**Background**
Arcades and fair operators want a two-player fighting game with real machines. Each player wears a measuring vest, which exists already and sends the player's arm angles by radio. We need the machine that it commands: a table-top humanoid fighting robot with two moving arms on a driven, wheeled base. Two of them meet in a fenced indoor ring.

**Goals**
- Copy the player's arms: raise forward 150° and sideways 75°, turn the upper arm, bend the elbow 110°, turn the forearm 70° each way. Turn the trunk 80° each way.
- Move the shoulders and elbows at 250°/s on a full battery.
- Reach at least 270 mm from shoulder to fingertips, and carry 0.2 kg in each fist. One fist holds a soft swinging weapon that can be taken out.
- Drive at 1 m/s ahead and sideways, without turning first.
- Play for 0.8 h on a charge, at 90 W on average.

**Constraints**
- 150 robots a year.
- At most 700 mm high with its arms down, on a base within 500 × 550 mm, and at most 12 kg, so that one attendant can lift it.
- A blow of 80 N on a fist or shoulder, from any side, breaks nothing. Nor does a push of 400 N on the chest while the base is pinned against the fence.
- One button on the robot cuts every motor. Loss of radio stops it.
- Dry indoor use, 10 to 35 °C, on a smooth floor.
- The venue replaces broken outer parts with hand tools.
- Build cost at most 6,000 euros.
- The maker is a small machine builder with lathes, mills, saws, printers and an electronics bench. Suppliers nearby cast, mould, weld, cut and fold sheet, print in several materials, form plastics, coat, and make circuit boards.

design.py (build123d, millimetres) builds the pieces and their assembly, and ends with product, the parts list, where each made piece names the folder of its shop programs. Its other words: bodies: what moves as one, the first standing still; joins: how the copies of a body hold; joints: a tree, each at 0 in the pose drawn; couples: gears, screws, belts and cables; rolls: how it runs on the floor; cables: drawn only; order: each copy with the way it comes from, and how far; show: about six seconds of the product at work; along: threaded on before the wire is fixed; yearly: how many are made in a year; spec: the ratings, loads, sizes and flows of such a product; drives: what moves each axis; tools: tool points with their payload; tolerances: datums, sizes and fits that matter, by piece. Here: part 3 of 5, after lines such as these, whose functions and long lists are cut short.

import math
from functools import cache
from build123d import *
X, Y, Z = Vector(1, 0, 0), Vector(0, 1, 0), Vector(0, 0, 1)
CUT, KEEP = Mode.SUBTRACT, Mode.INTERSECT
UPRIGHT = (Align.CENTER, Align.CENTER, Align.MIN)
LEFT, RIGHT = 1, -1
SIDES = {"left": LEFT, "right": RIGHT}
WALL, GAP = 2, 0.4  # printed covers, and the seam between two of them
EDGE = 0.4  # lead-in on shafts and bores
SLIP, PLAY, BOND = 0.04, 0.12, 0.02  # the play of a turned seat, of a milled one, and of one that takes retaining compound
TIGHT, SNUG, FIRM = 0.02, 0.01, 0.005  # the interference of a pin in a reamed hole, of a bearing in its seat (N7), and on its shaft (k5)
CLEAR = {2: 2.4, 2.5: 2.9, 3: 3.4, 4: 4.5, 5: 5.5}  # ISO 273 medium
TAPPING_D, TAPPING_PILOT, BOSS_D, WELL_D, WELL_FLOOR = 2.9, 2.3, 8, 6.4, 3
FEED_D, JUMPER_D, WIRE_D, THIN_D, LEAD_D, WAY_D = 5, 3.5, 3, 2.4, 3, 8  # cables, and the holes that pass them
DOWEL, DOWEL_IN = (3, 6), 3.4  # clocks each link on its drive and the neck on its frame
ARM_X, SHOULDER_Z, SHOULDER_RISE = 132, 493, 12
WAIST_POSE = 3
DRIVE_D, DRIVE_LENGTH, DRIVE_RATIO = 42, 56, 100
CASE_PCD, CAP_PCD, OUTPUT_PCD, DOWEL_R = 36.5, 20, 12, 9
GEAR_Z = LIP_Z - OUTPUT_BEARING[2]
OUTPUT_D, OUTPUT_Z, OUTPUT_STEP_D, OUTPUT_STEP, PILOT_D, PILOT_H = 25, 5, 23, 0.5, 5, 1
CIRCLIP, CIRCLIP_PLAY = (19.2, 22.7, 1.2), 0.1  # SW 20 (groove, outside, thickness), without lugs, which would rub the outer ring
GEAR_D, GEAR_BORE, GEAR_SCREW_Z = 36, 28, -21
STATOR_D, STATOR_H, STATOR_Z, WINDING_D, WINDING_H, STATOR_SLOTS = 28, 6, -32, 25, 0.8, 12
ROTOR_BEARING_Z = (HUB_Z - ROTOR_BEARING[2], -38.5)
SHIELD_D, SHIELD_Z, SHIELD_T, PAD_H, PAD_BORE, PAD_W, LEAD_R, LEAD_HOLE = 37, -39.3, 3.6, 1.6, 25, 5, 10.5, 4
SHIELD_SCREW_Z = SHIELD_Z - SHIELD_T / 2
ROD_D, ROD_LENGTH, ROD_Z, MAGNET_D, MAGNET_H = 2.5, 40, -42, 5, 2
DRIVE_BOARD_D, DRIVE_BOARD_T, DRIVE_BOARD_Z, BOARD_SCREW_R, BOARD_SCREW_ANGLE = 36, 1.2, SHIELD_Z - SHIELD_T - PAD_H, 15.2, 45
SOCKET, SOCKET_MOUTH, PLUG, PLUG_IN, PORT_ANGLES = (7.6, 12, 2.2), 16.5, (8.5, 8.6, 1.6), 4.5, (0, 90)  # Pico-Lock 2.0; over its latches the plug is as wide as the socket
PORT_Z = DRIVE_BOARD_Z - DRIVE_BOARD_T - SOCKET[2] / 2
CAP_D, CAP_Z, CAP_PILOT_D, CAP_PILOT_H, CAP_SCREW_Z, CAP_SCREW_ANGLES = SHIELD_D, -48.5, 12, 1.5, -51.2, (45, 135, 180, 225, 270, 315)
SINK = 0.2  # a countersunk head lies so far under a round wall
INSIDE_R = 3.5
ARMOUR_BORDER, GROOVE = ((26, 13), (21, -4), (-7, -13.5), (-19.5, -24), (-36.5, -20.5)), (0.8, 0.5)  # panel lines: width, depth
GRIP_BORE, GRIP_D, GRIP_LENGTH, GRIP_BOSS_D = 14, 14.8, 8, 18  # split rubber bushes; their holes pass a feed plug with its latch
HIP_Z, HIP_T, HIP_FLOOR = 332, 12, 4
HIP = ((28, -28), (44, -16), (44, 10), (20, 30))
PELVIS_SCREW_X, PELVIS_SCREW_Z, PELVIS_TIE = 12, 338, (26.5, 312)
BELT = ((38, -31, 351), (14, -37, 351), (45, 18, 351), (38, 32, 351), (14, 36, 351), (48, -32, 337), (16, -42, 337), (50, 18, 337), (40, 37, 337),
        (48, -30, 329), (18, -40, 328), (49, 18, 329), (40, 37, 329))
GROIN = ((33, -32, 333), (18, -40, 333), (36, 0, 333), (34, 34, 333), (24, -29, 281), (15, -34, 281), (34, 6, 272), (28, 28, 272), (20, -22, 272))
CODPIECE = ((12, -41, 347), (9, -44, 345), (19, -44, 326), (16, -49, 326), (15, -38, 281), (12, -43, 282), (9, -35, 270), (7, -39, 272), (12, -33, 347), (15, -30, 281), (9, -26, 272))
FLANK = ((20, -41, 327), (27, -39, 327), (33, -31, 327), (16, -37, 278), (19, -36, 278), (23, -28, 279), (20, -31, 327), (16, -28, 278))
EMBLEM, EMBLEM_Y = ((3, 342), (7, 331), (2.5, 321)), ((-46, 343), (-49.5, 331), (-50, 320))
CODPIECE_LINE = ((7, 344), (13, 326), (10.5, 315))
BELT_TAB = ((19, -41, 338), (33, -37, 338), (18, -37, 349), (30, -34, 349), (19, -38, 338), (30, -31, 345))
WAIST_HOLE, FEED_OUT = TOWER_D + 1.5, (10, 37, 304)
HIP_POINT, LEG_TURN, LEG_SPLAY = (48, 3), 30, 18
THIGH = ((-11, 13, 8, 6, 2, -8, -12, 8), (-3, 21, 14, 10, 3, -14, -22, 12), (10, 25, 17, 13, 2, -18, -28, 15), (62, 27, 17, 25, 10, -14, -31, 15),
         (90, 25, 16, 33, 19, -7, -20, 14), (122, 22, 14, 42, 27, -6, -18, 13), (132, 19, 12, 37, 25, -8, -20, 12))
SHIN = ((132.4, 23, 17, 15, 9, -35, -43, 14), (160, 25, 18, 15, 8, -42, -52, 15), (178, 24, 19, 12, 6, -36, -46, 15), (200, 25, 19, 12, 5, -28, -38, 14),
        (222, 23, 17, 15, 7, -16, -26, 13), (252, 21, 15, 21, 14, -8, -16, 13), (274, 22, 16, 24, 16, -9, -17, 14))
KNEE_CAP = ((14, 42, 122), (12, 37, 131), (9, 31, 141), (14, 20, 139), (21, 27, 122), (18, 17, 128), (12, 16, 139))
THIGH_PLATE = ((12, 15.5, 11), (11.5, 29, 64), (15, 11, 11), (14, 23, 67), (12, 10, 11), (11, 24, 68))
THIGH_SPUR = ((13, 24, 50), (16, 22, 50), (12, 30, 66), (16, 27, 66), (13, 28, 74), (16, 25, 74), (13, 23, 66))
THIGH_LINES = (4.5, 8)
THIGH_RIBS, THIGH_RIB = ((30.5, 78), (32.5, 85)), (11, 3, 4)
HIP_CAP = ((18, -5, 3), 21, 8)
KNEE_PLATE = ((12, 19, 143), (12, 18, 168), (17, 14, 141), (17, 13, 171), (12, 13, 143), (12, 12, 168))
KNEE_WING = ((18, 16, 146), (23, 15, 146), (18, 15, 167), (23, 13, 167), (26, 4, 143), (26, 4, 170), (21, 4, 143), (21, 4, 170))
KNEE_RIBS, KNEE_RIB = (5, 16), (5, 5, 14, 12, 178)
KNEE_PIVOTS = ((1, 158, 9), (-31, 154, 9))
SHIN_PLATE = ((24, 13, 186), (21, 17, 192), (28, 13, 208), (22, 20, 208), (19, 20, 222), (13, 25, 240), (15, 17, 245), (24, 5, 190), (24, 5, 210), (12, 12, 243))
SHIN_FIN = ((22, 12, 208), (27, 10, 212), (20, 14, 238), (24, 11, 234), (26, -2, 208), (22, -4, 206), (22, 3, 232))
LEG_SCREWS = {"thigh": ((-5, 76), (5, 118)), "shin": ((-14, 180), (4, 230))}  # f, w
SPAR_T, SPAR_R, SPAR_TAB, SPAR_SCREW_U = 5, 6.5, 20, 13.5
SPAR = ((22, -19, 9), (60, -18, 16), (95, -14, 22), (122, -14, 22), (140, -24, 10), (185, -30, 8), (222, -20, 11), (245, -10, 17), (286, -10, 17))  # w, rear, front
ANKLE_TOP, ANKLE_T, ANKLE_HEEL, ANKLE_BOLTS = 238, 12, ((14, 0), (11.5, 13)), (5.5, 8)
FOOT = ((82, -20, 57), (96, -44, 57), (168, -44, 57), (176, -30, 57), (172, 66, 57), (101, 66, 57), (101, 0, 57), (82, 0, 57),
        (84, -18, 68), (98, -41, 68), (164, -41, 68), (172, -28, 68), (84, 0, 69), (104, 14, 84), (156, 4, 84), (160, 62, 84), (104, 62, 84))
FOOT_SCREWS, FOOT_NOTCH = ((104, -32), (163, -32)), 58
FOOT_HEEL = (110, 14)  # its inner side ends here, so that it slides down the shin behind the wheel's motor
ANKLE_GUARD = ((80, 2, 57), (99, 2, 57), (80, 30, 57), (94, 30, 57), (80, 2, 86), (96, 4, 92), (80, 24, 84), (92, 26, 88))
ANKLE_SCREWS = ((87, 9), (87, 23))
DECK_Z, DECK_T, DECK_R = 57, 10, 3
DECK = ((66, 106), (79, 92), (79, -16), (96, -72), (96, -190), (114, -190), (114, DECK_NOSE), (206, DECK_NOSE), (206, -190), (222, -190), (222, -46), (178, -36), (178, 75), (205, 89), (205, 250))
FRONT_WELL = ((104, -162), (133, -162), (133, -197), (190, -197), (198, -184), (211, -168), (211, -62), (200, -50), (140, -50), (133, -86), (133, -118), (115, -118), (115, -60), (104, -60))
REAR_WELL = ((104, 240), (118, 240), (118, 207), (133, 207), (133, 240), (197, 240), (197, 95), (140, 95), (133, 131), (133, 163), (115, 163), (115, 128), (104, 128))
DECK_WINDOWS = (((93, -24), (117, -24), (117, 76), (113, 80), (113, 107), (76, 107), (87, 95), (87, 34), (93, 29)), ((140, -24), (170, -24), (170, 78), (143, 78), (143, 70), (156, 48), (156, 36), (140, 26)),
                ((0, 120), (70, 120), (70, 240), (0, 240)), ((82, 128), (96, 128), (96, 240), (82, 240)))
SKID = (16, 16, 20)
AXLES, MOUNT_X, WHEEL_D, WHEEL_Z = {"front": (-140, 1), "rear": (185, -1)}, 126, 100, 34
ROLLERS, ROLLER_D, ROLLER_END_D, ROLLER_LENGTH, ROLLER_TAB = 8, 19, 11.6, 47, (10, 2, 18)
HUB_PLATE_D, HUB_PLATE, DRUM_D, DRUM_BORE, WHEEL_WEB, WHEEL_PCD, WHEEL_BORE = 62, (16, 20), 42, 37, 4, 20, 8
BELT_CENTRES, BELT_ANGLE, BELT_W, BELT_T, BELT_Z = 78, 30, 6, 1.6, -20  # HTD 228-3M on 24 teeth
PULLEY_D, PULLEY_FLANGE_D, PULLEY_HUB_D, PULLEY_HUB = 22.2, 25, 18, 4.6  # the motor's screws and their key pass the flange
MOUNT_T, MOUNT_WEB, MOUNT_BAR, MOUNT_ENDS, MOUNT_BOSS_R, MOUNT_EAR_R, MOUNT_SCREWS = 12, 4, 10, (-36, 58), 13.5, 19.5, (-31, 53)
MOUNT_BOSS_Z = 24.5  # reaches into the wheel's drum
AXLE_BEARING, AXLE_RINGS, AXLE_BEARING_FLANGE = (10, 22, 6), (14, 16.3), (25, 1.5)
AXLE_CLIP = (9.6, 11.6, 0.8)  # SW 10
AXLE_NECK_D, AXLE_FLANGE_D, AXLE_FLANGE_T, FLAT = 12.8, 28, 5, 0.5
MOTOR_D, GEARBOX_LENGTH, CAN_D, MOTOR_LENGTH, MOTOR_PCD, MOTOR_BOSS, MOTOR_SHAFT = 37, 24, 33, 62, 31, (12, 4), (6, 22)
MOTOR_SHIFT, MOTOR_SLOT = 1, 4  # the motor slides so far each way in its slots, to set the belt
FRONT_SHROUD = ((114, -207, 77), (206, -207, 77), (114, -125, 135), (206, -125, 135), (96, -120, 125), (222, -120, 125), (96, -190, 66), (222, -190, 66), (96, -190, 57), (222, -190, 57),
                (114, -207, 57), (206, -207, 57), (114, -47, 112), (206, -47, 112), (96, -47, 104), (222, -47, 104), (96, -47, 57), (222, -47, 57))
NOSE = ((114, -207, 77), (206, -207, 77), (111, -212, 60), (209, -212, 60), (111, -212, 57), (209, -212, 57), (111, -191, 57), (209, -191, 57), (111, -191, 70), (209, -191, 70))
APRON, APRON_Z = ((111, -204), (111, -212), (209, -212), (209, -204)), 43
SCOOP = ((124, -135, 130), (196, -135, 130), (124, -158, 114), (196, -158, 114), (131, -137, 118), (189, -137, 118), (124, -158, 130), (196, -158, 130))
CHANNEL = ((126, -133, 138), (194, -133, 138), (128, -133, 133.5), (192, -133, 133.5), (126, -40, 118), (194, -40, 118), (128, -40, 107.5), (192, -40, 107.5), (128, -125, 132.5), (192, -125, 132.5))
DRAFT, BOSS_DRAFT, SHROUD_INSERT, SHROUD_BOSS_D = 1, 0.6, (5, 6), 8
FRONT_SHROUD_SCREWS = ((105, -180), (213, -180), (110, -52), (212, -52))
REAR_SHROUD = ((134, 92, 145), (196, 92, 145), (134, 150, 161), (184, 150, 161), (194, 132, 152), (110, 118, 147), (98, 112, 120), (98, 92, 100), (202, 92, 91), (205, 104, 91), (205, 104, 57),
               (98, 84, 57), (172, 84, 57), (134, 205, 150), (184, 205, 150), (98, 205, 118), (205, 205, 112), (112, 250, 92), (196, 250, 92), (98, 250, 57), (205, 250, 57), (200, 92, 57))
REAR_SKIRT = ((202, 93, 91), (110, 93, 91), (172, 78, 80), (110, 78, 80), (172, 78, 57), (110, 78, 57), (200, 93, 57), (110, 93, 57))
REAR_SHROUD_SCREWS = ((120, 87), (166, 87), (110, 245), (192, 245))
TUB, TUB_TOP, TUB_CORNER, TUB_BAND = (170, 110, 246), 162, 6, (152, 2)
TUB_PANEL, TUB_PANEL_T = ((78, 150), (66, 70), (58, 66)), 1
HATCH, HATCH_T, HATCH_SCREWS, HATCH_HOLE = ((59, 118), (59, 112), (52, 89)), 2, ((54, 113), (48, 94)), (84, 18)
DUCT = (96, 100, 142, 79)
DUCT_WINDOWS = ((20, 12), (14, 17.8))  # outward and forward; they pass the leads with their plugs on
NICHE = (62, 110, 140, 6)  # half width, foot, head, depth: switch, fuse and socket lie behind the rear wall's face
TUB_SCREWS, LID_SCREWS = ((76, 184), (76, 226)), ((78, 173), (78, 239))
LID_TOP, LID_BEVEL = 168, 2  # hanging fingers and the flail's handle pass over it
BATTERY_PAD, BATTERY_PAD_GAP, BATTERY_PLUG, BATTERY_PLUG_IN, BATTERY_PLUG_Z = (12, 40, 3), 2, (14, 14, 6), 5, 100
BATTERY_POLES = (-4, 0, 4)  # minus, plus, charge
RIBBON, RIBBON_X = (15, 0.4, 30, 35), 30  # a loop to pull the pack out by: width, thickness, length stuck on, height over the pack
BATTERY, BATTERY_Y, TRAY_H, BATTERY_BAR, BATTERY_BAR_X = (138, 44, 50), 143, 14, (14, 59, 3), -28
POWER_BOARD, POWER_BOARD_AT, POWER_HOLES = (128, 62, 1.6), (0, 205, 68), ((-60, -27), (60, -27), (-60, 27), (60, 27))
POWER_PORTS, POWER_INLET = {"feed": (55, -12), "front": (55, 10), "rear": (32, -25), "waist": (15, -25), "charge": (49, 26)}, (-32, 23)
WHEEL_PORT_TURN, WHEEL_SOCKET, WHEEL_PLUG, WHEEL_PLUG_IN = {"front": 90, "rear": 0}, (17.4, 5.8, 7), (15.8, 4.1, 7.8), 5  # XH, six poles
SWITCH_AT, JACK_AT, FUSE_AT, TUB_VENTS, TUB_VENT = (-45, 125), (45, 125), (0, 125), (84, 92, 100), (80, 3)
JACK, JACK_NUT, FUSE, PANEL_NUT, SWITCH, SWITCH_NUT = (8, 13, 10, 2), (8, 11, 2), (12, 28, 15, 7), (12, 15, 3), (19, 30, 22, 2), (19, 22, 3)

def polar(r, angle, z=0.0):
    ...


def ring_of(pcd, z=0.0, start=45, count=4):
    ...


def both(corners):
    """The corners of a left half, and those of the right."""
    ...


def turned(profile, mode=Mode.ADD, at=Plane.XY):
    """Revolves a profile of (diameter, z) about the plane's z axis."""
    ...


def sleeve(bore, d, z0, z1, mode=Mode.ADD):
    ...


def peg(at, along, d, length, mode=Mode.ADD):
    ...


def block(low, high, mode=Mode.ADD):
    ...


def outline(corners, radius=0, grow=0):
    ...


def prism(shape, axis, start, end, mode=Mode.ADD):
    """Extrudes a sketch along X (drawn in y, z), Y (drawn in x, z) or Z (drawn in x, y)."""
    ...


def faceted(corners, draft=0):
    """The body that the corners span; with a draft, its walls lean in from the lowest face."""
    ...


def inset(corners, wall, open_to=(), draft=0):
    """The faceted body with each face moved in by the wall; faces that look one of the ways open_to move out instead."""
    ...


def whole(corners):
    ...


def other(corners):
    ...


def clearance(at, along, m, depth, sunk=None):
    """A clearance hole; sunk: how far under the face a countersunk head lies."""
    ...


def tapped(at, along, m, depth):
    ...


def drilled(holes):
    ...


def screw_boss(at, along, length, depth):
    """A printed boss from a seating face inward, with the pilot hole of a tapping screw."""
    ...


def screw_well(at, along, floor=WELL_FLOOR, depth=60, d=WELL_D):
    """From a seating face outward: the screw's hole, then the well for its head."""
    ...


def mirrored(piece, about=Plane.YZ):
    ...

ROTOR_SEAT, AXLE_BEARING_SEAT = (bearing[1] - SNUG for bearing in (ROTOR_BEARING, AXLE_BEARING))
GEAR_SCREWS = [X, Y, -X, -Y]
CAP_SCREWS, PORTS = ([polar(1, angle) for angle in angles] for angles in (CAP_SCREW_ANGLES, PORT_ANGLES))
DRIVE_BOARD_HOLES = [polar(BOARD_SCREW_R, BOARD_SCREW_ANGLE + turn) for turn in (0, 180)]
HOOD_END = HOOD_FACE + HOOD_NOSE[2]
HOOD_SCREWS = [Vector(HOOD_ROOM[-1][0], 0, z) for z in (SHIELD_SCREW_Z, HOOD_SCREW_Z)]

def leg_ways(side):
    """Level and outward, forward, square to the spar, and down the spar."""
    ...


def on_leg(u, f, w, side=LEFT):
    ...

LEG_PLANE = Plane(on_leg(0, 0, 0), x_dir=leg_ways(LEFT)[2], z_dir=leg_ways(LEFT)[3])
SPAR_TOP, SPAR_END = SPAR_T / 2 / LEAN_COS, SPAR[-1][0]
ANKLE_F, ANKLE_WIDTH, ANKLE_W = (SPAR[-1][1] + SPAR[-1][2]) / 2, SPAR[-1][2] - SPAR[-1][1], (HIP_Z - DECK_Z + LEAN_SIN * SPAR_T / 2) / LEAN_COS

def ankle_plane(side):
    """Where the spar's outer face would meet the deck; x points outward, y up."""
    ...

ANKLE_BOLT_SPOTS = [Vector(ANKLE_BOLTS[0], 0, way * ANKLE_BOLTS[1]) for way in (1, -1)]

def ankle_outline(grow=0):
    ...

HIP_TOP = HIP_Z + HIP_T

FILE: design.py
@cache
def pelvis():
    with BuildPart() as shell:
        add([faceted(whole(part)) for part in (BELT, GROIN, CODPIECE)] + [faceted(hand(part)) for part in (BELT_TAB, FLANK) for hand in (tuple, other)])
        with BuildPart():
            prism(outline(both(EMBLEM)), "Y", -DRIVE_LENGTH, EMBLEM_Y[0][0] + 3)
            prism(outline([*EMBLEM_Y, (0, EMBLEM_Y[-1][1]), (0, EMBLEM_Y[0][1])]), "X", -DRIVE_D, DRIVE_D, KEEP)
        with BuildPart(mode=CUT):
            for hand in (tuple, other):
                prism(outline(hand([*CODPIECE_LINE, *((x - GROOVE[0], z) for x, z in CODPIECE_LINE[::-1])])), "Y", -DRIVE_LENGTH, CODPIECE[0][1])
            add(inset(whole(CODPIECE), GROOVE[1]), mode=CUT)
        add([inset(whole(BELT), WALL), inset(whole(GROIN), WALL, ((0, 0, 1),))], mode=CUT)
        prism(outline(both(HIP), 0, 0.6), "Z", HIP_Z - SPAR_T - 5, HIP_TOP + GAP, CUT)
        peg(Z * HIP_TOP, Z, WAIST_HOLE, HIP_T, CUT)
        for side in (LEFT, RIGHT):
            block((side * 20, -20, HIP_Z - SPAR_T - 6), (side * ARM_X, 22, HIP_Z + 1), CUT)  # the spars
            block((side * 20, -2, HIP_Z - DRIVE_LENGTH + 4), (side * ARM_X, 16, HIP_Z - 28), CUT)  # the feeds
    return shell.part


def make_pelvis_front():
    with BuildPart() as front:
        add(pelvis())
        split(bisect_by=Plane.XZ, keep=Keep.TOP)
        for x, z in both([PELVIS_TIE]):
            screw_boss((x, 0, z), -Y, 32, 9)
    return front.part


def make_pelvis_back():
    with BuildPart() as back:
        add(pelvis())
        split(bisect_by=Plane.XZ, keep=Keep.BOTTOM)
        for x, z in both([PELVIS_TIE]):
            peg((x, 0, z), Y, BOSS_D + 1, 30)
            screw_well((x, 0, z), Y)
        for way in (1, -1):
            peg((way * PELVIS_SCREW_X, HIP[-1][1], PELVIS_SCREW_Z), Y, BOSS_D + 1, 6)
            screw_well((way * PELVIS_SCREW_X, HIP[-1][1], PELVIS_SCREW_Z), Y)
        for d, length, mode in ((GRIP_BOSS_D, GRIP_LENGTH + 1, Mode.ADD), (GRIP_BORE, GRIP_LENGTH + WALL, CUT)):
            for at in both([FEED_OUT]):
                peg(at, -Y, d, length, mode)
    return back.part


def leg_body(rows, wall=0):
    """The lofted leg between its rows, or the room in it."""
    sections = []
    for k, (w, half, face, front, side_front, side_rear, rear, back) in enumerate(rows):
        end = wall * ((k == 0) - (k == len(rows) - 1))
        corners = both([(face, front), (half, side_front), (half, side_rear), (back, rear)])
        sections.append(Pos(Z * (w + end)) * outline(corners, 0, -1.1 * wall))
    with BuildPart() as body:
        loft(sections, ruled=True)
    return body.part


def leg_half(rows, screws, inner):
    """Hollows the leg, keeps its inner or outer half, and adds the bosses that seat on the spar."""
    way = X * (-1 if inner else 1)
    add(leg_body(rows, WALL), mode=CUT)
    block((-15, -7, rows[0][0] - 1 if rows is SHIN else 0), (0, 7, rows[-1][0] + 1), CUT)  # way for the feed
    if rows is SHIN:
        block((-15, -DRIVE_D, rows[-1][0] - 14), (-2, 0, rows[-1][0] + 1), CUT)
        block((0, SPAR[-1][1] - GAP, ANKLE_TOP - GAP), (SPAR_T, SPAR[-1][2] + GAP, SPAR_END), CUT)
        extrude(LEG_PLANE.to_local_coords(ankle_plane(LEFT) * ankle_outline(GAP)), ANKLE_WIDTH / 2 + GAP, both=True, mode=CUT)
    prism(outline([*((front + 1, w) for w, _, front in SPAR), *((rear - 1, w) for w, rear, _ in SPAR[::-1])]), "X", -SPAR_T / 2 - 1, SPAR_T / 2 + 1, CUT)
    split(bisect_by=Plane(way * 0.15, z_dir=way), keep=Keep.TOP)
    for f, w in screws:
        at = Vector(0, f, w) + way * SPAR_T / 2
        above, below = [row for row in rows if row[0] <= w][-1], [row for row in rows if row[0] > w][0]
        half = above[1] + (below[1] - above[1]) * (w - above[0]) / (below[0] - above[0]) - 0.6
        if inner:
            peg(at, way, BOSS_D + 1.5, half - SPAR_T / 2 - 0.2)
            screw_well(at, way)
        else:
            screw_boss(at, way, half - SPAR_T / 2 - 0.2, 11)


def on_left_leg(part):
    with BuildPart() as placed:
        with Locations(LEG_PLANE):
            add(part)
    return placed.part


@cache
def thigh(inner):
    with BuildPart() as half:
        add([leg_body(THIGH), faceted(whole(KNEE_CAP)), faceted(whole(THIGH_PLATE)), faceted(THIGH_SPUR), faceted(other(THIGH_SPUR))])
        with Locations(*((0, f, w) for f, w in THIGH_RIBS)):
            Box(*THIGH_RIB)
        line = [(f + by, w) for by, ends in ((-GROOVE[1], THIGH_PLATE[:2]), (WALL, THIGH_PLATE[1::-1])) for _, f, w in ends]
        for u, in both([(u,) for u in THIGH_LINES]):
            prism(outline(line), "X", u - GROOVE[0] / 2, u + GROOVE[0] / 2, CUT)
        peg(HIP_CAP[0], X, *HIP_CAP[1:])
        leg_half(THIGH, LEG_SCREWS["thigh"], inner)
    with BuildPart() as cover:
        add(on_left_leg(half.part))
        prism(outline([(0, 270), (35, 270), (37, HIP_Z - SPAR_T - 0.5), (50.5, HIP_Z - SPAR_T - 0.5), (51, 337), (46, 353), (0, 353)]), "Y", -DRIVE_LENGTH, DRIVE_LENGTH, CUT)  # room for the pelvis
        if inner:
            prism(outline([(0, HIP_Z - SPAR_T - 2), (HIP_POINT[0] + 8, HIP_Z - SPAR_T - 2), (HIP_POINT[0] + 8, HIP_TOP + 8), (0, HIP_TOP + 8)]), "Y", -8, DRIVE_D, CUT)  # passes the spar's tab
            block((30, -6, HIP_Z + PORT_Z - 20), (42, 26, HIP_Z + PORT_Z + 6), CUT)  # way for the feed
    return cover.part


@cache
def shin(inner):
    with BuildPart() as half:
        add([leg_body(SHIN), faceted(whole(KNEE_PLATE)), faceted(whole(SHIN_PLATE)), *(faceted(hand(part)) for part in (KNEE_WING, SHIN_FIN) for hand in (tuple, other))])
        with Locations(*((way * u, *KNEE_RIB[3:]) for u in KNEE_RIBS for way in (1, -1))):
            Box(*KNEE_RIB[:3])
        for f, w, r in KNEE_PIVOTS:
            for way in (1, -1):
                turned([(0, 20), (2 * r, 20), (2 * r, 27), (2 * r - 3, 28), (r + 2, 28), (r, 26.5), (0, 26.5)], at=Plane((0, f, w), z_dir=X * way))
        leg_half(SHIN, LEG_SCREWS["shin"], inner)
    return on_left_leg(half.part)


def make_thigh_inner_left():
    return thigh(True)


def make_thigh_outer_left():
    return thigh(False)


def make_thigh_inner_right():
    return mirrored(thigh(True))


def make_thigh_outer_right():
    return mirrored(thigh(False))


def make_shin_inner_left():
    return shin(True)


def make_shin_outer_left():
    return shin(False)


def make_shin_inner_right():
    return mirrored(shin(True))


def make_shin_outer_right():
    return mirrored(shin(False))

def deck_bosses(spots, corners, height=12):
    """Bosses that stand on the chassis, each with a rib to the nearest wall."""
    walls = [face for face in faceted(corners).faces() if abs(face.normal_at().Z) < 0.5]
    for x, y in spots:
        at = Vector(x, y, DECK_Z)
        wall = min(walls, key=lambda face: face.distance_to(at + Z))
        out = Vector(wall.normal_at().X, wall.normal_at().Y, 0)
        with Locations(Plane(at, x_dir=out, z_dir=Z)):
            Box(wall.distance_to(at + Z * (height - 2)) - WALL / 2, 2 * WALL, height - 2, align=(Align.MIN, Align.CENTER, Align.MIN))
        screw_boss(at, Z, height, 10)


@cache
def make_foot_left():
    out, forward, _, _ = leg_ways(LEFT)
    ankle = on_leg(0, SHIN[-1][3] + 1, SHIN[-1][0])
    with BuildPart() as foot:
        add(faceted(FOOT))
        add(inset(FOOT, WALL, ((0, 0, -1),)), mode=CUT)
        with Locations(Plane(ankle, x_dir=out, z_dir=-forward)):
            Box(FOOT_NOTCH, 2 * DRIVE_D, 2 * DRIVE_D, align=UPRIGHT, mode=CUT)
        block((ANKLE_GUARD[0][0] - 1, ANKLE_GUARD[0][1] - GAP, DECK_Z), (ANKLE_GUARD[1][0] + GAP, DRIVE_LENGTH, HIP_Z), CUT)
        block((0, FOOT_HEEL[1], DECK_Z), (FOOT_HEEL[0], DRIVE_LENGTH, HIP_Z), CUT)
        deck_bosses(FOOT_SCREWS, FOOT, 11.5)
        block((FOOT_WAY.X - WAY_D / 2, FOOT_WAY.Y - 6, DECK_Z), FOOT_WAY + (WAY_D / 2, 6, WIRE_D), CUT)  # open below, to go over the motor's lead
    return foot.part


def make_foot_right():
    return mirrored(make_foot_left())


@cache
def make_ankle_guard_left():
    with BuildPart() as guard:
        add(faceted(ANKLE_GUARD))
        add(inset(ANKLE_GUARD, WALL, ((0, 0, -1),)), mode=CUT)
        deck_bosses(ANKLE_SCREWS, ANKLE_GUARD)
    return guard.part


def make_ankle_guard_right():
    return mirrored(make_ankle_guard_left())


# ---- Base

AXLE_Z = WHEEL_D / 2
MOTOR_AT = polar(BELT_CENTRES, BELT_ANGLE)
FOOT_WAY = Vector(146, -44, 62)


def deck_outline():
    with BuildSketch() as plate:
        add(outline(both(DECK), DECK_R))
        for window in [*DECK_WINDOWS, FRONT_WELL, REAR_WELL]:
            halves = [both([c for c in window if c[0]])] if window[0][0] == 0 else [window, other(window)]
            add([outline(corners, DECK_R) for corners in halves], mode=CUT)
    return plate.sketch


DECK_UNDER = DECK_Z - DECK_T
ANKLE_FEET = [ankle_plane(side).from_local_coords(at) for side in (LEFT, RIGHT) for at in ANKLE_BOLT_SPOTS]
COVER_SCREWS, SHROUD_SCREWS = [*FOOT_SCREWS, *ANKLE_SCREWS], {"Front": FRONT_SHROUD_SCREWS, "Rear": REAR_SHROUD_SCREWS}
DECK_HOLES = [*(clearance((x, y, DECK_Z), -Z, 3, DECK_T + 0.5) for x, y in both(COVER_SCREWS)),
              *(clearance((x, y, DECK_Z), -Z, 4, DECK_T + 0.5) for spots in SHROUD_SCREWS.values() for x, y in both(spots)),
              *(clearance((side * MOUNT_X, y + way * along, DECK_Z), -Z, 4, DECK_T + 0.5) for side in (LEFT, RIGHT) for y, way in AXLES.values() for along in MOUNT_SCREWS),
              *(clearance(at, -Z, 5, DECK_T + 0.5) for at in ANKLE_FEET),
              *(tapped((x, y, DECK_Z), -Z, 3, DECK_T + 1) for x, y in both(TUB_SCREWS))]


def make_chassis():
    with BuildPart() as chassis:
        prism(deck_outline(), "Z", DECK_UNDER, DECK_Z)
        drilled(DECK_HOLES)
    return chassis.part


SKID_HOLES = [clearance((0, 0, 0), -Z, 4, SKID[2] + 0.5)]


def make_skid():
    with BuildPart() as skid:
        Box(*SKID, align=(Align.CENTER, Align.CENTER, Align.MAX))
        drilled(SKID_HOLES)
    return skid.part


MOUNT_SEAT = DECK_Z - AXLE_Z
MOUNT_TOP = MOUNT_SEAT + MOUNT_BAR
MOTOR_SCREWS = [MOTOR_AT + at for at in ring_of(MOTOR_PCD, 0, BELT_ANGLE + 60, 3)]  # clear of both runs of the belt
MOUNT_FOOT_HOLES = [tapped((x, MOUNT_SEAT, 0), Y, 4, depth) for x, depth in zip(MOUNT_SCREWS, (MOUNT_BAR + 1.5, 7.2))]  # the second ends under the web


def mount_outline():
    with BuildSketch() as shape:
        Circle(MOUNT_BOSS_R)
        add(outline([(MOUNT_ENDS[0], MOUNT_SEAT), (-MOUNT_BOSS_R, MOUNT_SEAT), (-MOUNT_BOSS_R, 0), (MOUNT_BOSS_R, 0), (MOUNT_BOSS_R, MOUNT_SEAT), (MOUNT_ENDS[1], MOUNT_SEAT),
                     tuple(MOTOR_AT + polar(MOUNT_EAR_R, -45))[:2], tuple(MOTOR_AT + polar(MOUNT_EAR_R, 130))[:2], (MOUNT_BOSS_R + 2, MOUNT_TOP), (MOUNT_ENDS[0], MOUNT_TOP)]))
        with Locations(MOTOR_AT):
            Circle(MOUNT_EAR_R)
        fillet([shape.vertices().sort_by_distance((x, y, 0))[0] for x, y in ((-MOUNT_BOSS_R, MOUNT_SEAT), (MOUNT_BOSS_R, MOUNT_SEAT), (MOUNT_BOSS_R + 2, MOUNT_TOP))], INSIDE_R + 2)
    return shape.sketch


@cache
def make_wheel_mount_a():
    with BuildPart() as mount:
        prism(mount_outline(), "Z", -MOUNT_T / 2, MOUNT_T / 2)
        for way in (1, -1):
            block((MOUNT_ENDS[0], MOUNT_TOP, way * MOUNT_WEB / 2), (2 * BELT_CENTRES, BELT_CENTRES, way * MOUNT_T), CUT)
        peg((0, 0, 0), Z, 2 * MOUNT_BOSS_R, MOUNT_BOSS_Z)
        Hole(AXLE_BEARING_SEAT / 2)
        chamfer([edge for edge in mount.edges().filter_by(GeomType.CIRCLE) if math.isclose(2 * edge.radius, AXLE_BEARING_SEAT)], EDGE)
        with Locations(MOTOR_AT):
            Hole(MOTOR_BOSS[0] / 2 + MOTOR_SHIFT)
        with BuildSketch():
            with Locations(*MOTOR_SCREWS):
                SlotCenterToCenter(2 * MOTOR_SHIFT, MOTOR_SLOT, BELT_ANGLE)
        extrude(amount=MOUNT_T, both=True, mode=CUT)
        drilled(MOUNT_FOOT_HOLES)
    return mount.part


def make_wheel_mount_b():
    return mirrored(make_wheel_mount_a(), Plane.XY)


BEARING_FACE, OUTER_FACE = (face + AXLE_BEARING_FLANGE[1] for face in (MOUNT_T / 2, MOUNT_BOSS_Z))
AXLE_END, AXLE_SEAT = BELT_Z - 1, WHEEL_Z - WHEEL_WEB / 2
AXLE_JOURNAL, AXLE_GROOVE = AXLE_BEARING[0] - BOND, AXLE_CLIP[2] + CIRCLIP_PLAY
FLAT_END = -BEARING_FACE - AXLE_GROOVE - 0.5
AXLE_SHANK = [(0, AXLE_END), (AXLE_JOURNAL - 2 * EDGE, AXLE_END), (AXLE_JOURNAL, AXLE_END + EDGE), (AXLE_JOURNAL, OUTER_FACE),
              (AXLE_NECK_D, OUTER_FACE), (AXLE_NECK_D, AXLE_SEAT - AXLE_FLANGE_T), (AXLE_FLANGE_D, AXLE_SEAT - AXLE_FLANGE_T)]
AXLE_HEAD = [(AXLE_FLANGE_D, AXLE_SEAT), (WHEEL_BORE - SLIP, AXLE_SEAT), (WHEEL_BORE - SLIP, AXLE_SEAT + WHEEL_WEB - EDGE), (WHEEL_BORE - SLIP - 2 * EDGE, AXLE_SEAT + WHEEL_WEB), (0, AXLE_SEAT + WHEEL_WEB)]
AXLE_HOLES = [tapped(at, -Z, 4, AXLE_FLANGE_T + 1.5) for at in ring_of(WHEEL_PCD, AXLE_SEAT)]
PULLEY_SCREW_Z = BELT_Z + BELT_W + 1 + PULLEY_HUB / 2


def make_axle():
    with BuildPart() as axle:
        turned(AXLE_SHANK + AXLE_HEAD)
        block((AXLE_BEARING[0] / 2 - FLAT, -AXLE_NECK_D, AXLE_END), (AXLE_NECK_D, AXLE_NECK_D, FLAT_END), CUT)
        sleeve(AXLE_CLIP[0], AXLE_NECK_D, -BEARING_FACE - AXLE_GROOVE, -BEARING_FACE, CUT)
        drilled(AXLE_HOLES)
    return axle.part


def make_pulley(bore):
    top = BELT_Z + BELT_W
    with BuildPart() as pulley:
        turned([(bore, AXLE_END), (PULLEY_FLANGE_D, AXLE_END), (PULLEY_FLANGE_D, BELT_Z - 0.2), (PULLEY_D, BELT_Z - 0.2), (PULLEY_D, top + 0.2), (PULLEY_FLANGE_D, top + 0.2), (PULLEY_FLANGE_D, top + 1),
                (PULLEY_HUB_D, top + 1), (PULLEY_HUB_D, top + 1 + PULLEY_HUB), (bore, top + 1 + PULLEY_HUB)])
        peg(Z * PULLEY_SCREW_Z, X, 3, PULLEY_HUB_D, CUT)
    return pulley.part


def make_belt():
    with BuildPart() as belt:
        with BuildSketch(Plane.XY.offset(-BELT_W / 2)):
            for d, mode in ((PULLEY_D + 2 * BELT_T, Mode.ADD), (PULLEY_D, CUT)):
                SlotCenterPoint(MOTOR_AT / 2, MOTOR_AT, d, mode=mode)
        extrude(amount=BELT_W)
    return belt.part


def make_gearmotor_case():
    with BuildPart() as case:
        turned([(MOTOR_SHAFT[0] + 0.1, -MOTOR_BOSS[1]), (MOTOR_BOSS[0], -MOTOR_BOSS[1]), (MOTOR_BOSS[0], 0), (MOTOR_D, 0), (MOTOR_D, GEARBOX_LENGTH), (CAN_D, GEARBOX_LENGTH),
                (CAN_D, MOTOR_LENGTH - 12), (CAN_D - 3, MOTOR_LENGTH - 12), (CAN_D - 3, MOTOR_LENGTH), (0, MOTOR_LENGTH), (0, 8), (MOTOR_SHAFT[0] + 0.1, 8)])
        for at in ring_of(MOTOR_PCD, 0, 30, 6):
            peg(at, Z, 3, 5, CUT)
    return case.part


def make_gearmotor_shaft():
    with BuildPart() as shaft:
        turned([(0, -MOTOR_SHAFT[1]), (MOTOR_SHAFT[0], -MOTOR_SHAFT[1]), (MOTOR_SHAFT[0], 7.9), (0, 7.9)])
        block((MOTOR_SHAFT[0] / 2 - FLAT, -MOTOR_D, -MOTOR_SHAFT[1]), (MOTOR_D, MOTOR_D, -MOTOR_BOSS[1] - 3), CUT)
    return shaft.part


def roller_place(k, hand):
    """Roller k of a wheel whose first roller lies on +x."""
    return Rot(0, 0, k * 360 / ROLLERS) * Pos((WHEEL_D - ROLLER_D) / 2, 0, 0) * Rot(hand * 45, 0, 0)


def make_mecanum_hub(hand):
    with BuildPart() as hub:
        half = [(WHEEL_BORE, WHEEL_WEB / 2), (DRUM_BORE, WHEEL_WEB / 2), (DRUM_BORE, HUB_PLATE[1]), (HUB_PLATE_D, HUB_PLATE[1]), (HUB_PLATE_D, HUB_PLATE[0]), (DRUM_D, HUB_PLATE[0])]
        turned([*half, *((d, -z) for d, z in half[::-1])])
        with Locations(*(roller_place(k, hand) * Pos(ROLLER_TAB[0] / 2 - 1, 0, way * (ROLLER_LENGTH + ROLLER_TAB[1]) / 2) for k in range(ROLLERS) for way in (1, -1))):
            Box(ROLLER_TAB[2] + 2, ROLLER_TAB[0] - 2, ROLLER_TAB[1], align=(Align.MAX, Align.CENTER, Align.CENTER))
        with Locations(*ring_of(WHEEL_PCD)):
            Cylinder(CLEAR[4] / 2, WHEEL_WEB, mode=CUT)
    return hub.part


def make_mecanum_roller():
    with BuildPart() as roller:
        with BuildSketch(Plane.XZ):
            with BuildLine():
                ends = [(ROLLER_END_D / 2, way * ROLLER_LENGTH / 2) for way in (1, -1)]
                ThreePointArc(ends[0], (ROLLER_D / 2, 0), ends[1])
                Polyline(ends[0], (0, ends[0][1]), (0, ends[1][1]), ends[1])
            make_face()
        revolve(axis=Axis.Z)
    return roller.part


def shroud_bosses(spots, room):
    """Cored bosses that hang from the roof down to the chassis, each for an insert."""
    height, taper = TUB_TOP - DECK_Z, math.tan(math.radians(BOSS_DRAFT))
    for profile, mode in (([(SHROUD_BOSS_D, 0), (SHROUD_BOSS_D + 2 * taper * height, height)], Mode.ADD),
                          ([(SHROUD_INSERT[0], 0), (SHROUD_INSERT[0], SHROUD_INSERT[1]), (SHROUD_INSERT[0] - 2 * taper * height, height)], CUT)):
        with BuildPart() as posts:
            for x, y in spots:
                turned([(0, 0), *profile, (0, height)], at=Plane((x, y, DECK_Z)))
            add(room, mode=KEEP)
        add(posts.part, mode=mode)


def cable_notch(at, out, foot=2 * WALL, head=2 * WALL):
    """The opening in a wall that looks the way out; foot and head: how far its lower and upper edge reach outward."""
    rows = ((WAY_D / 2 + 1, DECK_Z, foot), (WAY_D / 2, at.Z + WAY_D / 2, head))
    return faceted(tuple(tuple(Vector(at.X, at.Y, z) + out.cross(Z) * way * half + out * by) for half, z, reach in rows for way in (1, -1) for by in (reach, -2 * WALL)))


FRONT_NOTCH = (Vector(FOOT_WAY.X, FRONT_SHROUD[-1][1], FOOT_WAY.Z), Y)


@cache
def front_shroud_skin():
    with BuildPart() as skin:
        add([faceted(FRONT_SHROUD, DRAFT), faceted(NOSE, DRAFT)])
        add([faceted(SCOOP), faceted(CHANNEL)], mode=CUT)
    return skin.part


@cache
def make_front_shroud_left():
    lean = (DECK_Z - APRON_Z) * math.tan(math.radians(DRAFT))
    with BuildPart() as room:
        add([inset(FRONT_SHROUD, WALL, ((0, 0, -1),), DRAFT), inset(NOSE, WALL, ((0, 0, -1),), DRAFT)])
        add([inset(SCOOP, -WALL), inset(CHANNEL, -WALL)], mode=CUT)
    with BuildPart() as shroud:
        add(front_shroud_skin())
        add(room.part, mode=CUT)
        with BuildPart():
            loft([Pos(Z * z) * outline(APRON, 0, by) for z, by in ((DECK_Z, 0), (APRON_Z, -lean))])
            loft([Pos(Z * z) * outline([(x, y + 3 * WALL * (y > NOSE[0][1])) for x, y in APRON], 0, by) for z, by in ((DECK_Z, -WALL), (APRON_Z, lean - WALL))], mode=CUT)
        shroud_bosses(FRONT_SHROUD_SCREWS, room.part)
        add(cable_notch(*FRONT_NOTCH), mode=CUT)
    return shroud.part


def make_front_shroud_right():
    return mirrored(make_front_shroud_left())


DUCT_WAY = Vector(DUCT[0], 109, 65)
REAR_NOTCH = (DUCT_WAY + X * WALL, -X)


@cache
def rear_shroud_skin():
    with BuildPart() as skin:
        add([faceted(REAR_SHROUD, DRAFT), faceted(REAR_SKIRT, DRAFT)])
    return skin.part


@cache
def make_rear_shroud_left():
    with BuildPart() as room:
        add([inset(REAR_SHROUD, WALL, ((0, 0, -1),), DRAFT), inset(REAR_SKIRT, WALL, ((0, 0, -1), (0, 1, 0)), DRAFT)])
    with BuildPart() as shroud:
        add(rear_shroud_skin())
        add(room.part, mode=CUT)
        shroud_bosses(REAR_SHROUD_SCREWS, room.part)
        add(cable_notch(*REAR_NOTCH), mode=CUT)
    return shroud.part


def make_rear_shroud_right():
    return mirrored(make_rear_shroud_left())


def tub_outline(grow=0):
    half, front, rear = TUB[0] / 2, *TUB[1:]
    return outline(both([(half - TUB_CORNER, front), (half, front + TUB_CORNER), (half, rear - TUB_CORNER), (half - TUB_CORNER, rear)]), 0, grow)


TUB_FLOOR, HATCH_Y, PANEL_Y = DECK_Z + WALL, TUB[1] - TUB_PANEL_T, TUB[2] - NICHE[3]
BATTERY_BAR_AT = Vector(BATTERY_BAR_X, BATTERY_Y, TUB_FLOOR + BATTERY[2] + BATTERY_PAD_GAP)
BATTERY_PLUG_AT = Vector(0, BATTERY_Y + BATTERY[1] / 2 - BATTERY_PLUG_IN, BATTERY_PLUG_Z)
BATTERY_BAR_SCREWS = [Y * way * ((BATTERY[1] + BOSS_D) / 2 + GAP) for way in (1, -1)]


def make_base_housing():
    rear = TUB[2]
    with BuildPart() as tub:
        prism(tub_outline(), "Z", DECK_Z, TUB_BAND[0])
        prism(tub_outline(-TUB_BAND[1] / 2), "Z", TUB_BAND[0], TUB_TOP)
        prism(outline(both(TUB_PANEL)), "Y", HATCH_Y, TUB[1])
        for side in (LEFT, RIGHT):
            block((side * (DUCT[0] - 19), DUCT[1], DECK_Z), (side * DUCT[0], DUCT[2], DUCT[3]))
        prism(tub_outline(-WALL), "Z", TUB_FLOOR, TUB_BAND[0] - WALL, CUT)
        prism(tub_outline(-WALL - TUB_BAND[1] / 2), "Z", TUB_BAND[0] - WALL, TUB_TOP, CUT)
        for side in (LEFT, RIGHT):
            block((side * (DUCT[0] - 19 + WALL), DUCT[1] + WALL, TUB_FLOOR), (side * (DUCT[0] - WALL), DUCT[2] - WALL, DUCT[3] - WALL), CUT)
            with Locations((side * DUCT[0], DUCT[1] + 2 * WALL, TUB_FLOOR)):
                Box(2 * WALL, *DUCT_WINDOWS[0], align=(Align.CENTER, Align.MIN, Align.MIN), mode=CUT)
            with Locations((side * (DUCT[0] - 9.5), DUCT[1], TUB_FLOOR)):
                Box(DUCT_WINDOWS[1][0], 2 * WALL, DUCT_WINDOWS[1][1], align=UPRIGHT, mode=CUT)
        for wall, mode in ((WALL, Mode.ADD), (0, CUT)):
            block((-NICHE[0] - wall, PANEL_Y - wall, NICHE[1] - wall), (NICHE[0] + wall, rear, NICHE[2] + wall), mode)
        with BuildSketch(Plane.XY.offset(TUB_FLOOR)):
            with Locations((0, BATTERY_Y)):
                Rectangle(BATTERY[0] + 2 * (GAP + WALL), BATTERY[1] + 2 * (GAP + WALL))
                Rectangle(BATTERY[0] + 2 * GAP, BATTERY[1] + 2 * GAP, mode=CUT)
        extrude(amount=TRAY_H)
        for at in BATTERY_BAR_SCREWS:
            screw_boss(BATTERY_BAR_AT + at, -Z, BATTERY_BAR_AT.Z - TUB_FLOOR, 9)
        for x, y in POWER_HOLES:
            screw_boss(Vector(POWER_BOARD_AT) + (x, y, 0), -Z, POWER_BOARD_AT[2] - DECK_Z, 8.8)
        for x, y in both(LID_SCREWS):
            screw_boss((x, y, TUB_TOP), -Z, 14, 9)
            block((x + math.copysign(2, x), y - 2, TUB_TOP - 14), (math.copysign(TUB[0] / 2 - 1.5, x), y + 2, TUB_TOP))
        for x, y in both(TUB_SCREWS):
            peg((x, y, DECK_Z), Z, CLEAR[3], WALL, CUT)
        for x, z in both(HATCH_SCREWS):
            screw_boss((x, HATCH_Y, z), Y, 10, 9)
        with Locations((0, TUB[1], (HATCH[0][1] + HATCH[-1][1]) / 2)):
            Box(HATCH_HOLE[0], 4 * WALL, HATCH_HOLE[1], mode=CUT)
        with BuildSketch(Plane.XZ.offset(-rear)):
            for at, d in ((SWITCH_AT, SWITCH[0]), (JACK_AT, JACK[0]), (FUSE_AT, FUSE[0])):
                with Locations(at):
                    Circle((d + GAP) / 2)
            with Locations(*((0, z) for z in TUB_VENTS)):
                SlotOverall(*TUB_VENT)
        extrude(amount=NICHE[3] + WALL, mode=CUT)
    return tub.part


def make_front_hatch():
    with BuildPart() as hatch:
        prism(outline(both(HATCH), 2), "Y", HATCH_Y - HATCH_T, HATCH_Y)
        for x, z in both(HATCH_SCREWS):
            peg((x, HATCH_Y, z), -Y, CLEAR[3], HATCH_T, CUT)
    return hatch.part


def make_base_lid():
    with BuildPart() as lid:
        loft([Pos(Z * z) * tub_outline(by) for z, by in ((TUB_TOP, 0), (LID_TOP - LID_BEVEL, 0), (LID_TOP, -LID_BEVEL))], ruled=True)
        prism(tub_outline(-WALL), "Z", TUB_TOP, LID_TOP - WALL, CUT)
        for x, y in both(LID_SCREWS):
            peg((x, y, TUB_TOP), Z, BOSS_D + 2, LID_TOP - TUB_TOP - 1)
            screw_well((x, y, TUB_TOP), Z)
    return lid.part


def make_battery_bar():
    with BuildPart() as bar:
        with BuildSketch():
            SlotOverall(BATTERY_BAR[1], BATTERY_BAR[0], rotation=90)
            with Locations(*BATTERY_BAR_SCREWS):
                Circle(CLEAR[3] / 2, mode=CUT)
        extrude(amount=BATTERY_BAR[2])
    return bar.part


def make_battery():
    with BuildPart() as pack:
        Box(*BATTERY, align=UPRIGHT)
        fillet(pack.edges().filter_by(Axis.X), 3)
        with Locations(BATTERY_PLUG_AT - (0, BATTERY_Y, TUB_FLOOR)):
            Box(BATTERY_PLUG[0] - 2 * TIGHT, *BATTERY_PLUG[1:], align=(Align.CENTER, Align.MIN, Align.CENTER), mode=CUT)
    return pack.part


def make_battery_plug():
    with BuildPart() as plug:
        Box(*BATTERY_PLUG, align=(Align.CENTER, Align.MIN, Align.CENTER))
        for x in BATTERY_POLES:
            peg(X * x, Y, WIRE_D, BATTERY_PLUG[1], CUT)
    return plug.part


def make_pull_ribbon():
    width, thickness, stuck, rise = RIBBON
    with BuildPart() as ribbon:
        for by, foot, mode in ((thickness, 0, Mode.ADD), (0, 1, CUT)):
            prism(outline(both([(BATTERY[1] / 2 + by, -stuck - foot), (BATTERY[1] / 2 + by, by / 2), (BATTERY[1] / 6 + by, rise + by)])), "X", -width / 2, width / 2, mode)
    return ribbon.part


def make_battery_pad():
    with BuildPart() as pad:
        Box(*BATTERY_PAD, align=(Align.CENTER, Align.CENTER, Align.MAX))
    return pad.part


def make_panel_part(d, length, head_d, head_h):
    with BuildPart() as part:
        turned([(0, -length), (0.8 * d, -length), (0.8 * d, -8), (d, -8), (d, 0), (head_d, 0), (head_d, head_h), (0, head_h)])
    return part.part


def make_nut(d, flats, height, collar=0):
    with BuildPart() as nut:
        with BuildSketch():
            RegularPolygon(flats / 2, 6, major_radius=False)
            Circle(d / 2, mode=CUT)
        extrude(amount=height)
        if collar:
            turned([(d, height), (flats - 0.3, height), (flats - 0.3, collar - EDGE), (flats - 0.3 - 2 * EDGE, collar), (d, collar)])
    return nut.part


# ---- Where each copy stands, what it moves with, and when it goes in

places, bodies = {}, {"base": []}
joins, joints, couples, drives, tools, cables, wheels, later = [], [], [], [], [], [], [], {}
WORLD = Location()


def point(frame, at=(0, 0, 0)):
    return (frame * Pos(Vector(at))).position


def heading(frame, way):
    return (point(frame, way) - point(frame)).normalized()


def listed(vector):
    return [round(value, 5) for value in vector]


def facing(at, way, x_dir=None):
    return Plane(Vector(at), x_dir=x_dir, z_dir=way).location


def put(piece, at, body):
    places.setdefault(piece, []).append(at)
    copy = f"{piece}-{len(places[piece])}"
    bodies.setdefault(body, []).append(copy)
    return copy


def step(copies, way=None, travel=30, frame=WORLD):
    copies = [copies] if isinstance(copies, str) else copies
    return {"put": copies} if way is None else {"put": copies, "from": listed(heading(frame, way)), "travel": travel}


def group(name, steps):
    return {"group": name, "steps": steps}


def screws(piece, frame, spots, way, body, travel=25):
    """Screws whose heads bear at the spots and look the given way."""
    return step([put(piece, frame * facing(at, way), body) for at in spots], way, travel, frame)


def bearing(name, at, outer_body, inner_body, seat, shaft, pressed="outer"):
    rings = {"outer": put(f"{name} outer ring", at, outer_body), "inner": put(f"{name} inner ring", at, inner_body)}
    joins.extend([copy, mate, "press" if ring == pressed else "glue"] for (ring, copy), mate in zip(rings.items(), (seat, shaft)))
    return list(rings.values())


def hinge(name, on, moves, at, axis, span=None, pose=0, **more):
    if any(joint["moves"] == moves for joint in joints):
        on, moves, axis = moves, on, -axis
    joints.append({"name": name, "type": "hinge", "on": on, "moves": moves, "at": listed(at), "axis": listed(axis), **({"range": [end - pose for end in span]} if span else {}), **more})


def joint_drive(name, case, key, fixed, moving, sense, span, pose, peak, speed, ports, **more):
    """One of the eleven drives, built aside. key: the way in which its dowel lies from the axis; sense: 1 if the joint counts about the drive's own +z;
    ports: what each one takes, a "plug", a "hood" over its plug, a "blank", or a plug that goes in "later"."""
    out, rotor = facing(point(case), heading(case, Z), key), f"{name} rotor"
    inside, axis = case * Rot(0, 0, BOARD_SCREW_ANGLE), heading(case, Z * sense)
    housing, shaft, rod = put("Drive housing", case, fixed), put("Output shaft", out, moving), put("Encoder rod", out * Pos(0, 0, ROD_Z), moving)
    dowel = put("Dowel", out * Pos(DOWEL_R, 0, OUTPUT_Z - DOWEL_IN), moving)
    races = bearing("Output bearing", case * Pos(0, 0, GEAR_Z), fixed, moving, housing, shaft, "inner")
    clip, clutch = put("Circlip", out * Pos(0, 0, GEAR_Z), moving), put("Clutch ring", out, moving)
    ring, carrier, sun = put("Reducer ring", case, fixed), put("Reducer carrier", out, moving), put("Reducer sun", case, rotor)
    shield, stator = put("Stator carrier", inside, fixed), put("Motor stator", case, fixed)
    spindle, bell = put("Rotor shaft", case, rotor), put("Motor rotor", case, rotor)
    near, far = (bearing("Rotor bearing", case * Pos(0, 0, z), fixed, rotor, shield, spindle) for z in ROTOR_BEARING_Z)
    magnet = put("Encoder magnet", out * Pos(0, 0, ROD_Z), moving)
    board = put("Drive board", case * Pos(0, 0, DRIVE_BOARD_Z) * facing((0, 0, 0), -Z, Y), fixed)
    sockets = [put("Bus socket", case * Rot(0, 0, angle) * Pos(0, 0, PORT_Z), fixed) for angle in PORT_ANGLES]
    cap = put("Rear cap", case, fixed)
    joins.extend([[rod, shaft, "press"], [dowel, shaft, "press"], [clip, shaft, "snap"], [clutch, shaft, "press"], [carrier, clutch, "press"], [sun, spindle, "press"], [bell, spindle, "glue"],
                  [stator, shield, "glue"], [magnet, rod, "glue"], *([copy, board, "solder"] for copy in sockets)])
    hinge(name, fixed, moving, point(case), axis, span, pose, **more)
    hinge(rotor, fixed, rotor, point(case), axis)
    couples.append({"follows": rotor, "drive": name, "ratio": DRIVE_RATIO, "between": [sun, carrier], "unit": True})
    drives.append({"joint": name, "by": [stator, bell], "rated": peak / 2, "peak": peak, "speed": speed, "brake": False})
    cable(LEAD_D, (fixed, inside, (0, -LEAD_R, STATOR_Z - STATOR_H - WINDING_H), (0, -LEAD_R, DRIVE_BOARD_Z)))
    down, up = dict(way=-Z, frame=case), dict(way=Z, frame=case)
    steps = [step(housing),
             group(f"{name} output", [step(shaft), step(races, **down), step(clip, **down), step(dowel, **up), step(rod, **down), step(clutch, travel=45, **down), step([ring, carrier], travel=45, **down)]),
             step(f"@{name} output", travel=70, **down),
             *(screws("Reducer screw", case, [way * (DRIVE_D / 2 - SINK) + Z * GEAR_SCREW_Z], way, fixed, 10) for way in GEAR_SCREWS),
             group(f"{name} motor", [step(shield), step(near, **up), step(far, **down), step(stator, **up), step(spindle, **down), step(bell, **up), step(sun, **up)]),
             step(f"@{name} motor", travel=40, **down),
             *(screws("Carrier screw", case, [way * (DRIVE_D / 2 - SINK) + Z * SHIELD_SCREW_Z], way, fixed, 10) for way, use in zip(PORTS, ports) if use != "hood"),
             step(magnet, **down), group(f"{name} board", [step(board), step(sockets, **down)]), step(f"@{name} board", **down),
             screws("Board screw", case, [at + Z * (DRIVE_BOARD_Z - DRIVE_BOARD_T) for at in DRIVE_BOARD_HOLES], -Z, fixed), step(cap, **down),
             *(screws("Cap screw", case, [way * (DRIVE_D / 2 - SINK) + Z * CAP_SCREW_Z], way, fixed, 10) for way in CAP_SCREWS)]
    for angle, use, seat in zip(PORT_ANGLES, ports, sockets):
        port = case * Rot(0, 0, angle)
        shut = put("Port blank", port, fixed) if use == "blank" else put("Bus plug", port * Pos(0, 0, PORT_Z), fixed)
        joins.append([shut, housing if use == "blank" else seat, "press"])  # the plugs latch
        (later.setdefault(name, []) if use == "later" else steps).append(step(shut, X, 12, port))
        if use == "hood":
            hood, tie = put("Cable hood", port, fixed), put("Cable tie", port * facing((HOOD_END - 0.5, 0, PORT_Z), X, -Y if angle else Y), fixed)
            joins.append([tie, hood, "tie"])
            steps += [step(hood, X, 12, port), screws("Hood screw", port, HOOD_SCREWS, X, fixed, 20), {"put": [tie], "in_place": "tied"}]
    return group(f"{name} drive", steps)


def sided(side, *uses):
    """The two ports of a drive on the right change places."""
    return uses[::side]


def cable(d, *runs):
    """Runs are (body, frame, corner, corner, ...); the cable leaves the first corner, rounds the others, and ends at the last."""
    corners = [(body, point(frame, at)) for body, frame, *spots in runs for at in spots]
    legs = list(zip(corners, corners[1:]))
    spots = [corners[0], *((b[0], (a[1] + b[1]) / 2) for a, b in legs[1:-1]), corners[-1]]
    ways = [(b[1] - a[1]).normalized() for a, b in (legs if len(legs) > 1 else legs * 2)]
    cables.append({"d": d, "finish": "black rubber", "through": [[body, listed(at), listed(way)] for (body, at), way in zip(spots, ways)]})


def wheel_unit(hand, end):
    side, (y, way), name = SIDES[hand], AXLES[end], f"{end} {hand} wheel"
    origin, motor = Vector(side * MOUNT_X, y, AXLE_Z), f"{end} {hand} motor"
    flat, outward = facing(origin, X * way, Y * way), facing(origin, X * side, Y * way)
    engine = facing(point(flat, MOTOR_AT), X * side, Y * way)
    mount, axle = put("Wheel mount A" if side == way else "Wheel mount B", flat, "base"), put("Axle", outward, name)
    outer, inner = (bearing("Axle bearing", facing(origin + out * (face - AXLE_BEARING[2]), out), "base", name, mount, axle)
                    for out, face in ((X * side, OUTER_FACE), (X * -side, BEARING_FACE)))
    clip = put("Axle clip", outward * Pos(0, 0, -BEARING_FACE) * Rot(0, 0, 90), name)
    joins.append([clip, axle, "snap"])
    case, spindle = put("Gearmotor case", engine * Pos(0, 0, MOUNT_WEB / 2), "base"), put("Gearmotor shaft", engine * Pos(0, 0, MOUNT_WEB / 2), motor)
    driven, driver = put("Wheel pulley", outward, name), put("Motor pulley", engine, motor)
    belt = put("Toothed belt", Pos(X * side * (BELT_Z + BELT_W / 2)) * flat, "base")
    # On the floor the four rollers' axes form a diamond, so that the wheels can turn the base.
    twist, wheel = -side * way, facing(origin + X * side * WHEEL_Z, X * side, -Z)
    hub = put("Mecanum hub A" if twist > 0 else "Mecanum hub B", wheel, name)
    rollers = [put("Mecanum roller", wheel * roller_place(k, twist), name) for k in range(ROLLERS)]  # each spins freely on its own pin
    hinge(name, "base", name, origin, X)
    hinge(motor, "base", motor, point(engine), X)
    couples.append({"follows": motor, "drive": name, "ratio": 1, "between": [driver, driven], "belt": belt})
    drives.append({"joint": name, "by": [case, spindle], "rated": 0.4, "peak": 1, "speed": 1800, "brake": False})
    wheels.append([name, *rollers])
    out, back = dict(way=Z, frame=outward), dict(way=-Z, frame=outward)
    return group(name, [
        step(mount), step(outer, **out), step(inner, **back), step(axle, travel=55, **out), step(clip, **back), step([case, spindle], **out),
        step([driven, driver], **back),
        screws("Pulley screw", outward, [(AXLE_BEARING[0] / 2 - FLAT + 5, 0, PULLEY_SCREW_Z)], X, name, 8),
        screws("Pulley screw", engine, [(MOTOR_SHAFT[0] / 2 - FLAT + 5, 0, PULLEY_SCREW_Z)], X, motor, 8),
        {"put": [belt], "in_place": "wound"},
        screws("Motor screw", flat, [at + Z * twist * MOUNT_WEB / 2 for at in MOTOR_SCREWS], Z * twist, "base"),  # with the motor drawn back until the belt is taut
        step([hub, *rollers], travel=40, **out),
        screws("Wheel screw", outward, ring_of(WHEEL_PCD, AXLE_SEAT + WHEEL_WEB), Z, name)])

def under_deck(piece, spots):
    return screws(piece, WORLD, [(x, y, DECK_UNDER) for x, y in spots], -Z, "base")


def shroud(end, hand):
    name, spots = f"{end} shroud {hand}", [(SIDES[hand] * x, y) for x, y in SHROUD_SCREWS[end]]
    cover, inserts = put(name, WORLD, "base"), [put("Shroud insert", facing((x, y, DECK_Z), -Z), "base") for x, y in spots]
    joins.extend([insert, cover, "press"] for insert in inserts)  # knurled, and melted in
    return [group(name, [step(cover), step(inserts, -Z, 20)]), step(f"@{name}", Z, 110), under_deck("Mount screw", spots)]


def pair(piece, way, travel, body="base"):
    return step([put(f"{piece} {hand}", WORLD, body) for hand in SIDES], way, travel)


def running_gear():
    steps = []
    for hand, side in SIDES.items():
        for end, (y, way) in AXLES.items():
            spots = [Vector(side * MOUNT_X, y + way * along, DECK_UNDER) for along in MOUNT_SCREWS]
            steps += [wheel_unit(hand, end), step(f"@{end} {hand} wheel", Z, 70)]
            if end == "front":
                skid = spots.pop(0)
                steps += [step(put("Skid", Pos(skid), "base"), -Z), screws("Skid screw", WORLD, [skid - Z * SKID[2]], -Z, "base", 45)]
            steps.append(screws("Mount screw", WORLD, spots, -Z, "base"))
    return steps


def base_covers():
    """They go on when every lead under them is laid and plugged."""
    return [*(part for hand in SIDES for end in SHROUD_SCREWS for part in shroud(end, hand)),
            step(put("Base lid", WORLD, "base"), Z, 90), screws("Cover screw", WORLD, [(x, y, TUB_TOP + WELL_FLOOR) for x, y in both(LID_SCREWS)], Z, "base", 35)]


def plugged(kind, board, frames, body):
    """Sockets on a board, and the plugs in them."""
    sockets, plugs = ([put(f"{kind} {part}", at, body) for at in frames] for part in ("socket", "plug"))
    joins.extend([*([copy, board, "solder"] for copy in sockets), *([plug, copy, "press"] for plug, copy in zip(plugs, sockets))])  # the plugs latch
    return sockets, plugs


def base_housing():
    def panel(piece, at, y):
        return put(piece, facing((at[0], PANEL_Y + y, at[1]), Y, X), "base")

    def from_inside(copy, travel):
        return {"put": [copy], "path": [[0, -travel, 0], [0, 0, 70]]}

    pack, plug = put("Battery", Pos(0, BATTERY_Y, TUB_FLOOR), "base"), put("Battery plug", Pos(BATTERY_PLUG_AT), "base")
    bar, pad = (put(piece, Pos(BATTERY_BAR_AT), "base") for piece in ("Battery bar", "Battery pad"))
    ribbon = put("Pull ribbon", Pos(RIBBON_X, BATTERY_Y, TUB_FLOOR + BATTERY[2]), "base")
    board = put("Power board", Pos(POWER_BOARD_AT), "base")
    ports = {name: [Pos(POWER_BOARD_AT) * Pos(x, y, POWER_BOARD[2]) for x, y in both([at])] for name, at in POWER_PORTS.items()}
    feeds, motors = plugged("Feed", board, ports["feed"], "base"), plugged("Wheel", board, [at * Rot(0, 0, turn) for end, turn in WHEEL_PORT_TURN.items() for at in ports[end]], "base")
    later["base leads"] = [step(motors[1], Z, 15), step(feeds[1], Z, 15)]
    joins.extend([[pad, bar, "glue"], [ribbon, pack, "glue"], [plug, pack, "press"]])  # the plug holds by its sprung contacts
    return [step(put("Base housing", WORLD, "base"), Z, 120), screws("Housing screw", WORLD, [(x, y, TUB_FLOOR) for x, y in both(TUB_SCREWS)], Z, "base", 115),
            group("power board", [step(board), step(feeds[0] + motors[0], Z, 15)]), step("@power board", Z, 110),
            screws("Cover screw", Pos(POWER_BOARD_AT), [(x, y, POWER_BOARD[2]) for x, y in POWER_HOLES], Z, "base", 110),
            step(panel("Kill switch", SWITCH_AT, 0), Y, 40), from_inside(panel("Switch nut", SWITCH_AT, -WALL - SWITCH_NUT[2]), 32),
            step(panel("Charge socket", JACK_AT, 0), Y, 40), from_inside(panel("Charge socket nut", JACK_AT, -WALL - JACK_NUT[2]), 15),
            step(panel("Fuse holder", FUSE_AT, 0), Y, 40), from_inside(panel("Panel nut", FUSE_AT, -WALL - PANEL_NUT[2]), 30),
            group("pack", [step(pack), step(ribbon, Z, 35)]), step("@pack", Z, 110), from_inside(plug, -10), group("battery bar", [step(bar), step(pad, -Z, 10)]), step("@battery bar", Z, 60),
            screws("Cover screw", Pos(BATTERY_BAR_AT + Z * BATTERY_BAR[2]), BATTERY_BAR_SCREWS, Z, "base", 70), step(put("Front hatch", WORLD, "base"), -Y),
            screws("Cover screw", WORLD, [(x, HATCH_Y - HATCH_T, z) for x, z in both(HATCH_SCREWS)], -Y, "base")]


TORSO, WAIST = Rot(0, 0, WAIST_POSE), Pos(0, 0, HIP_Z)
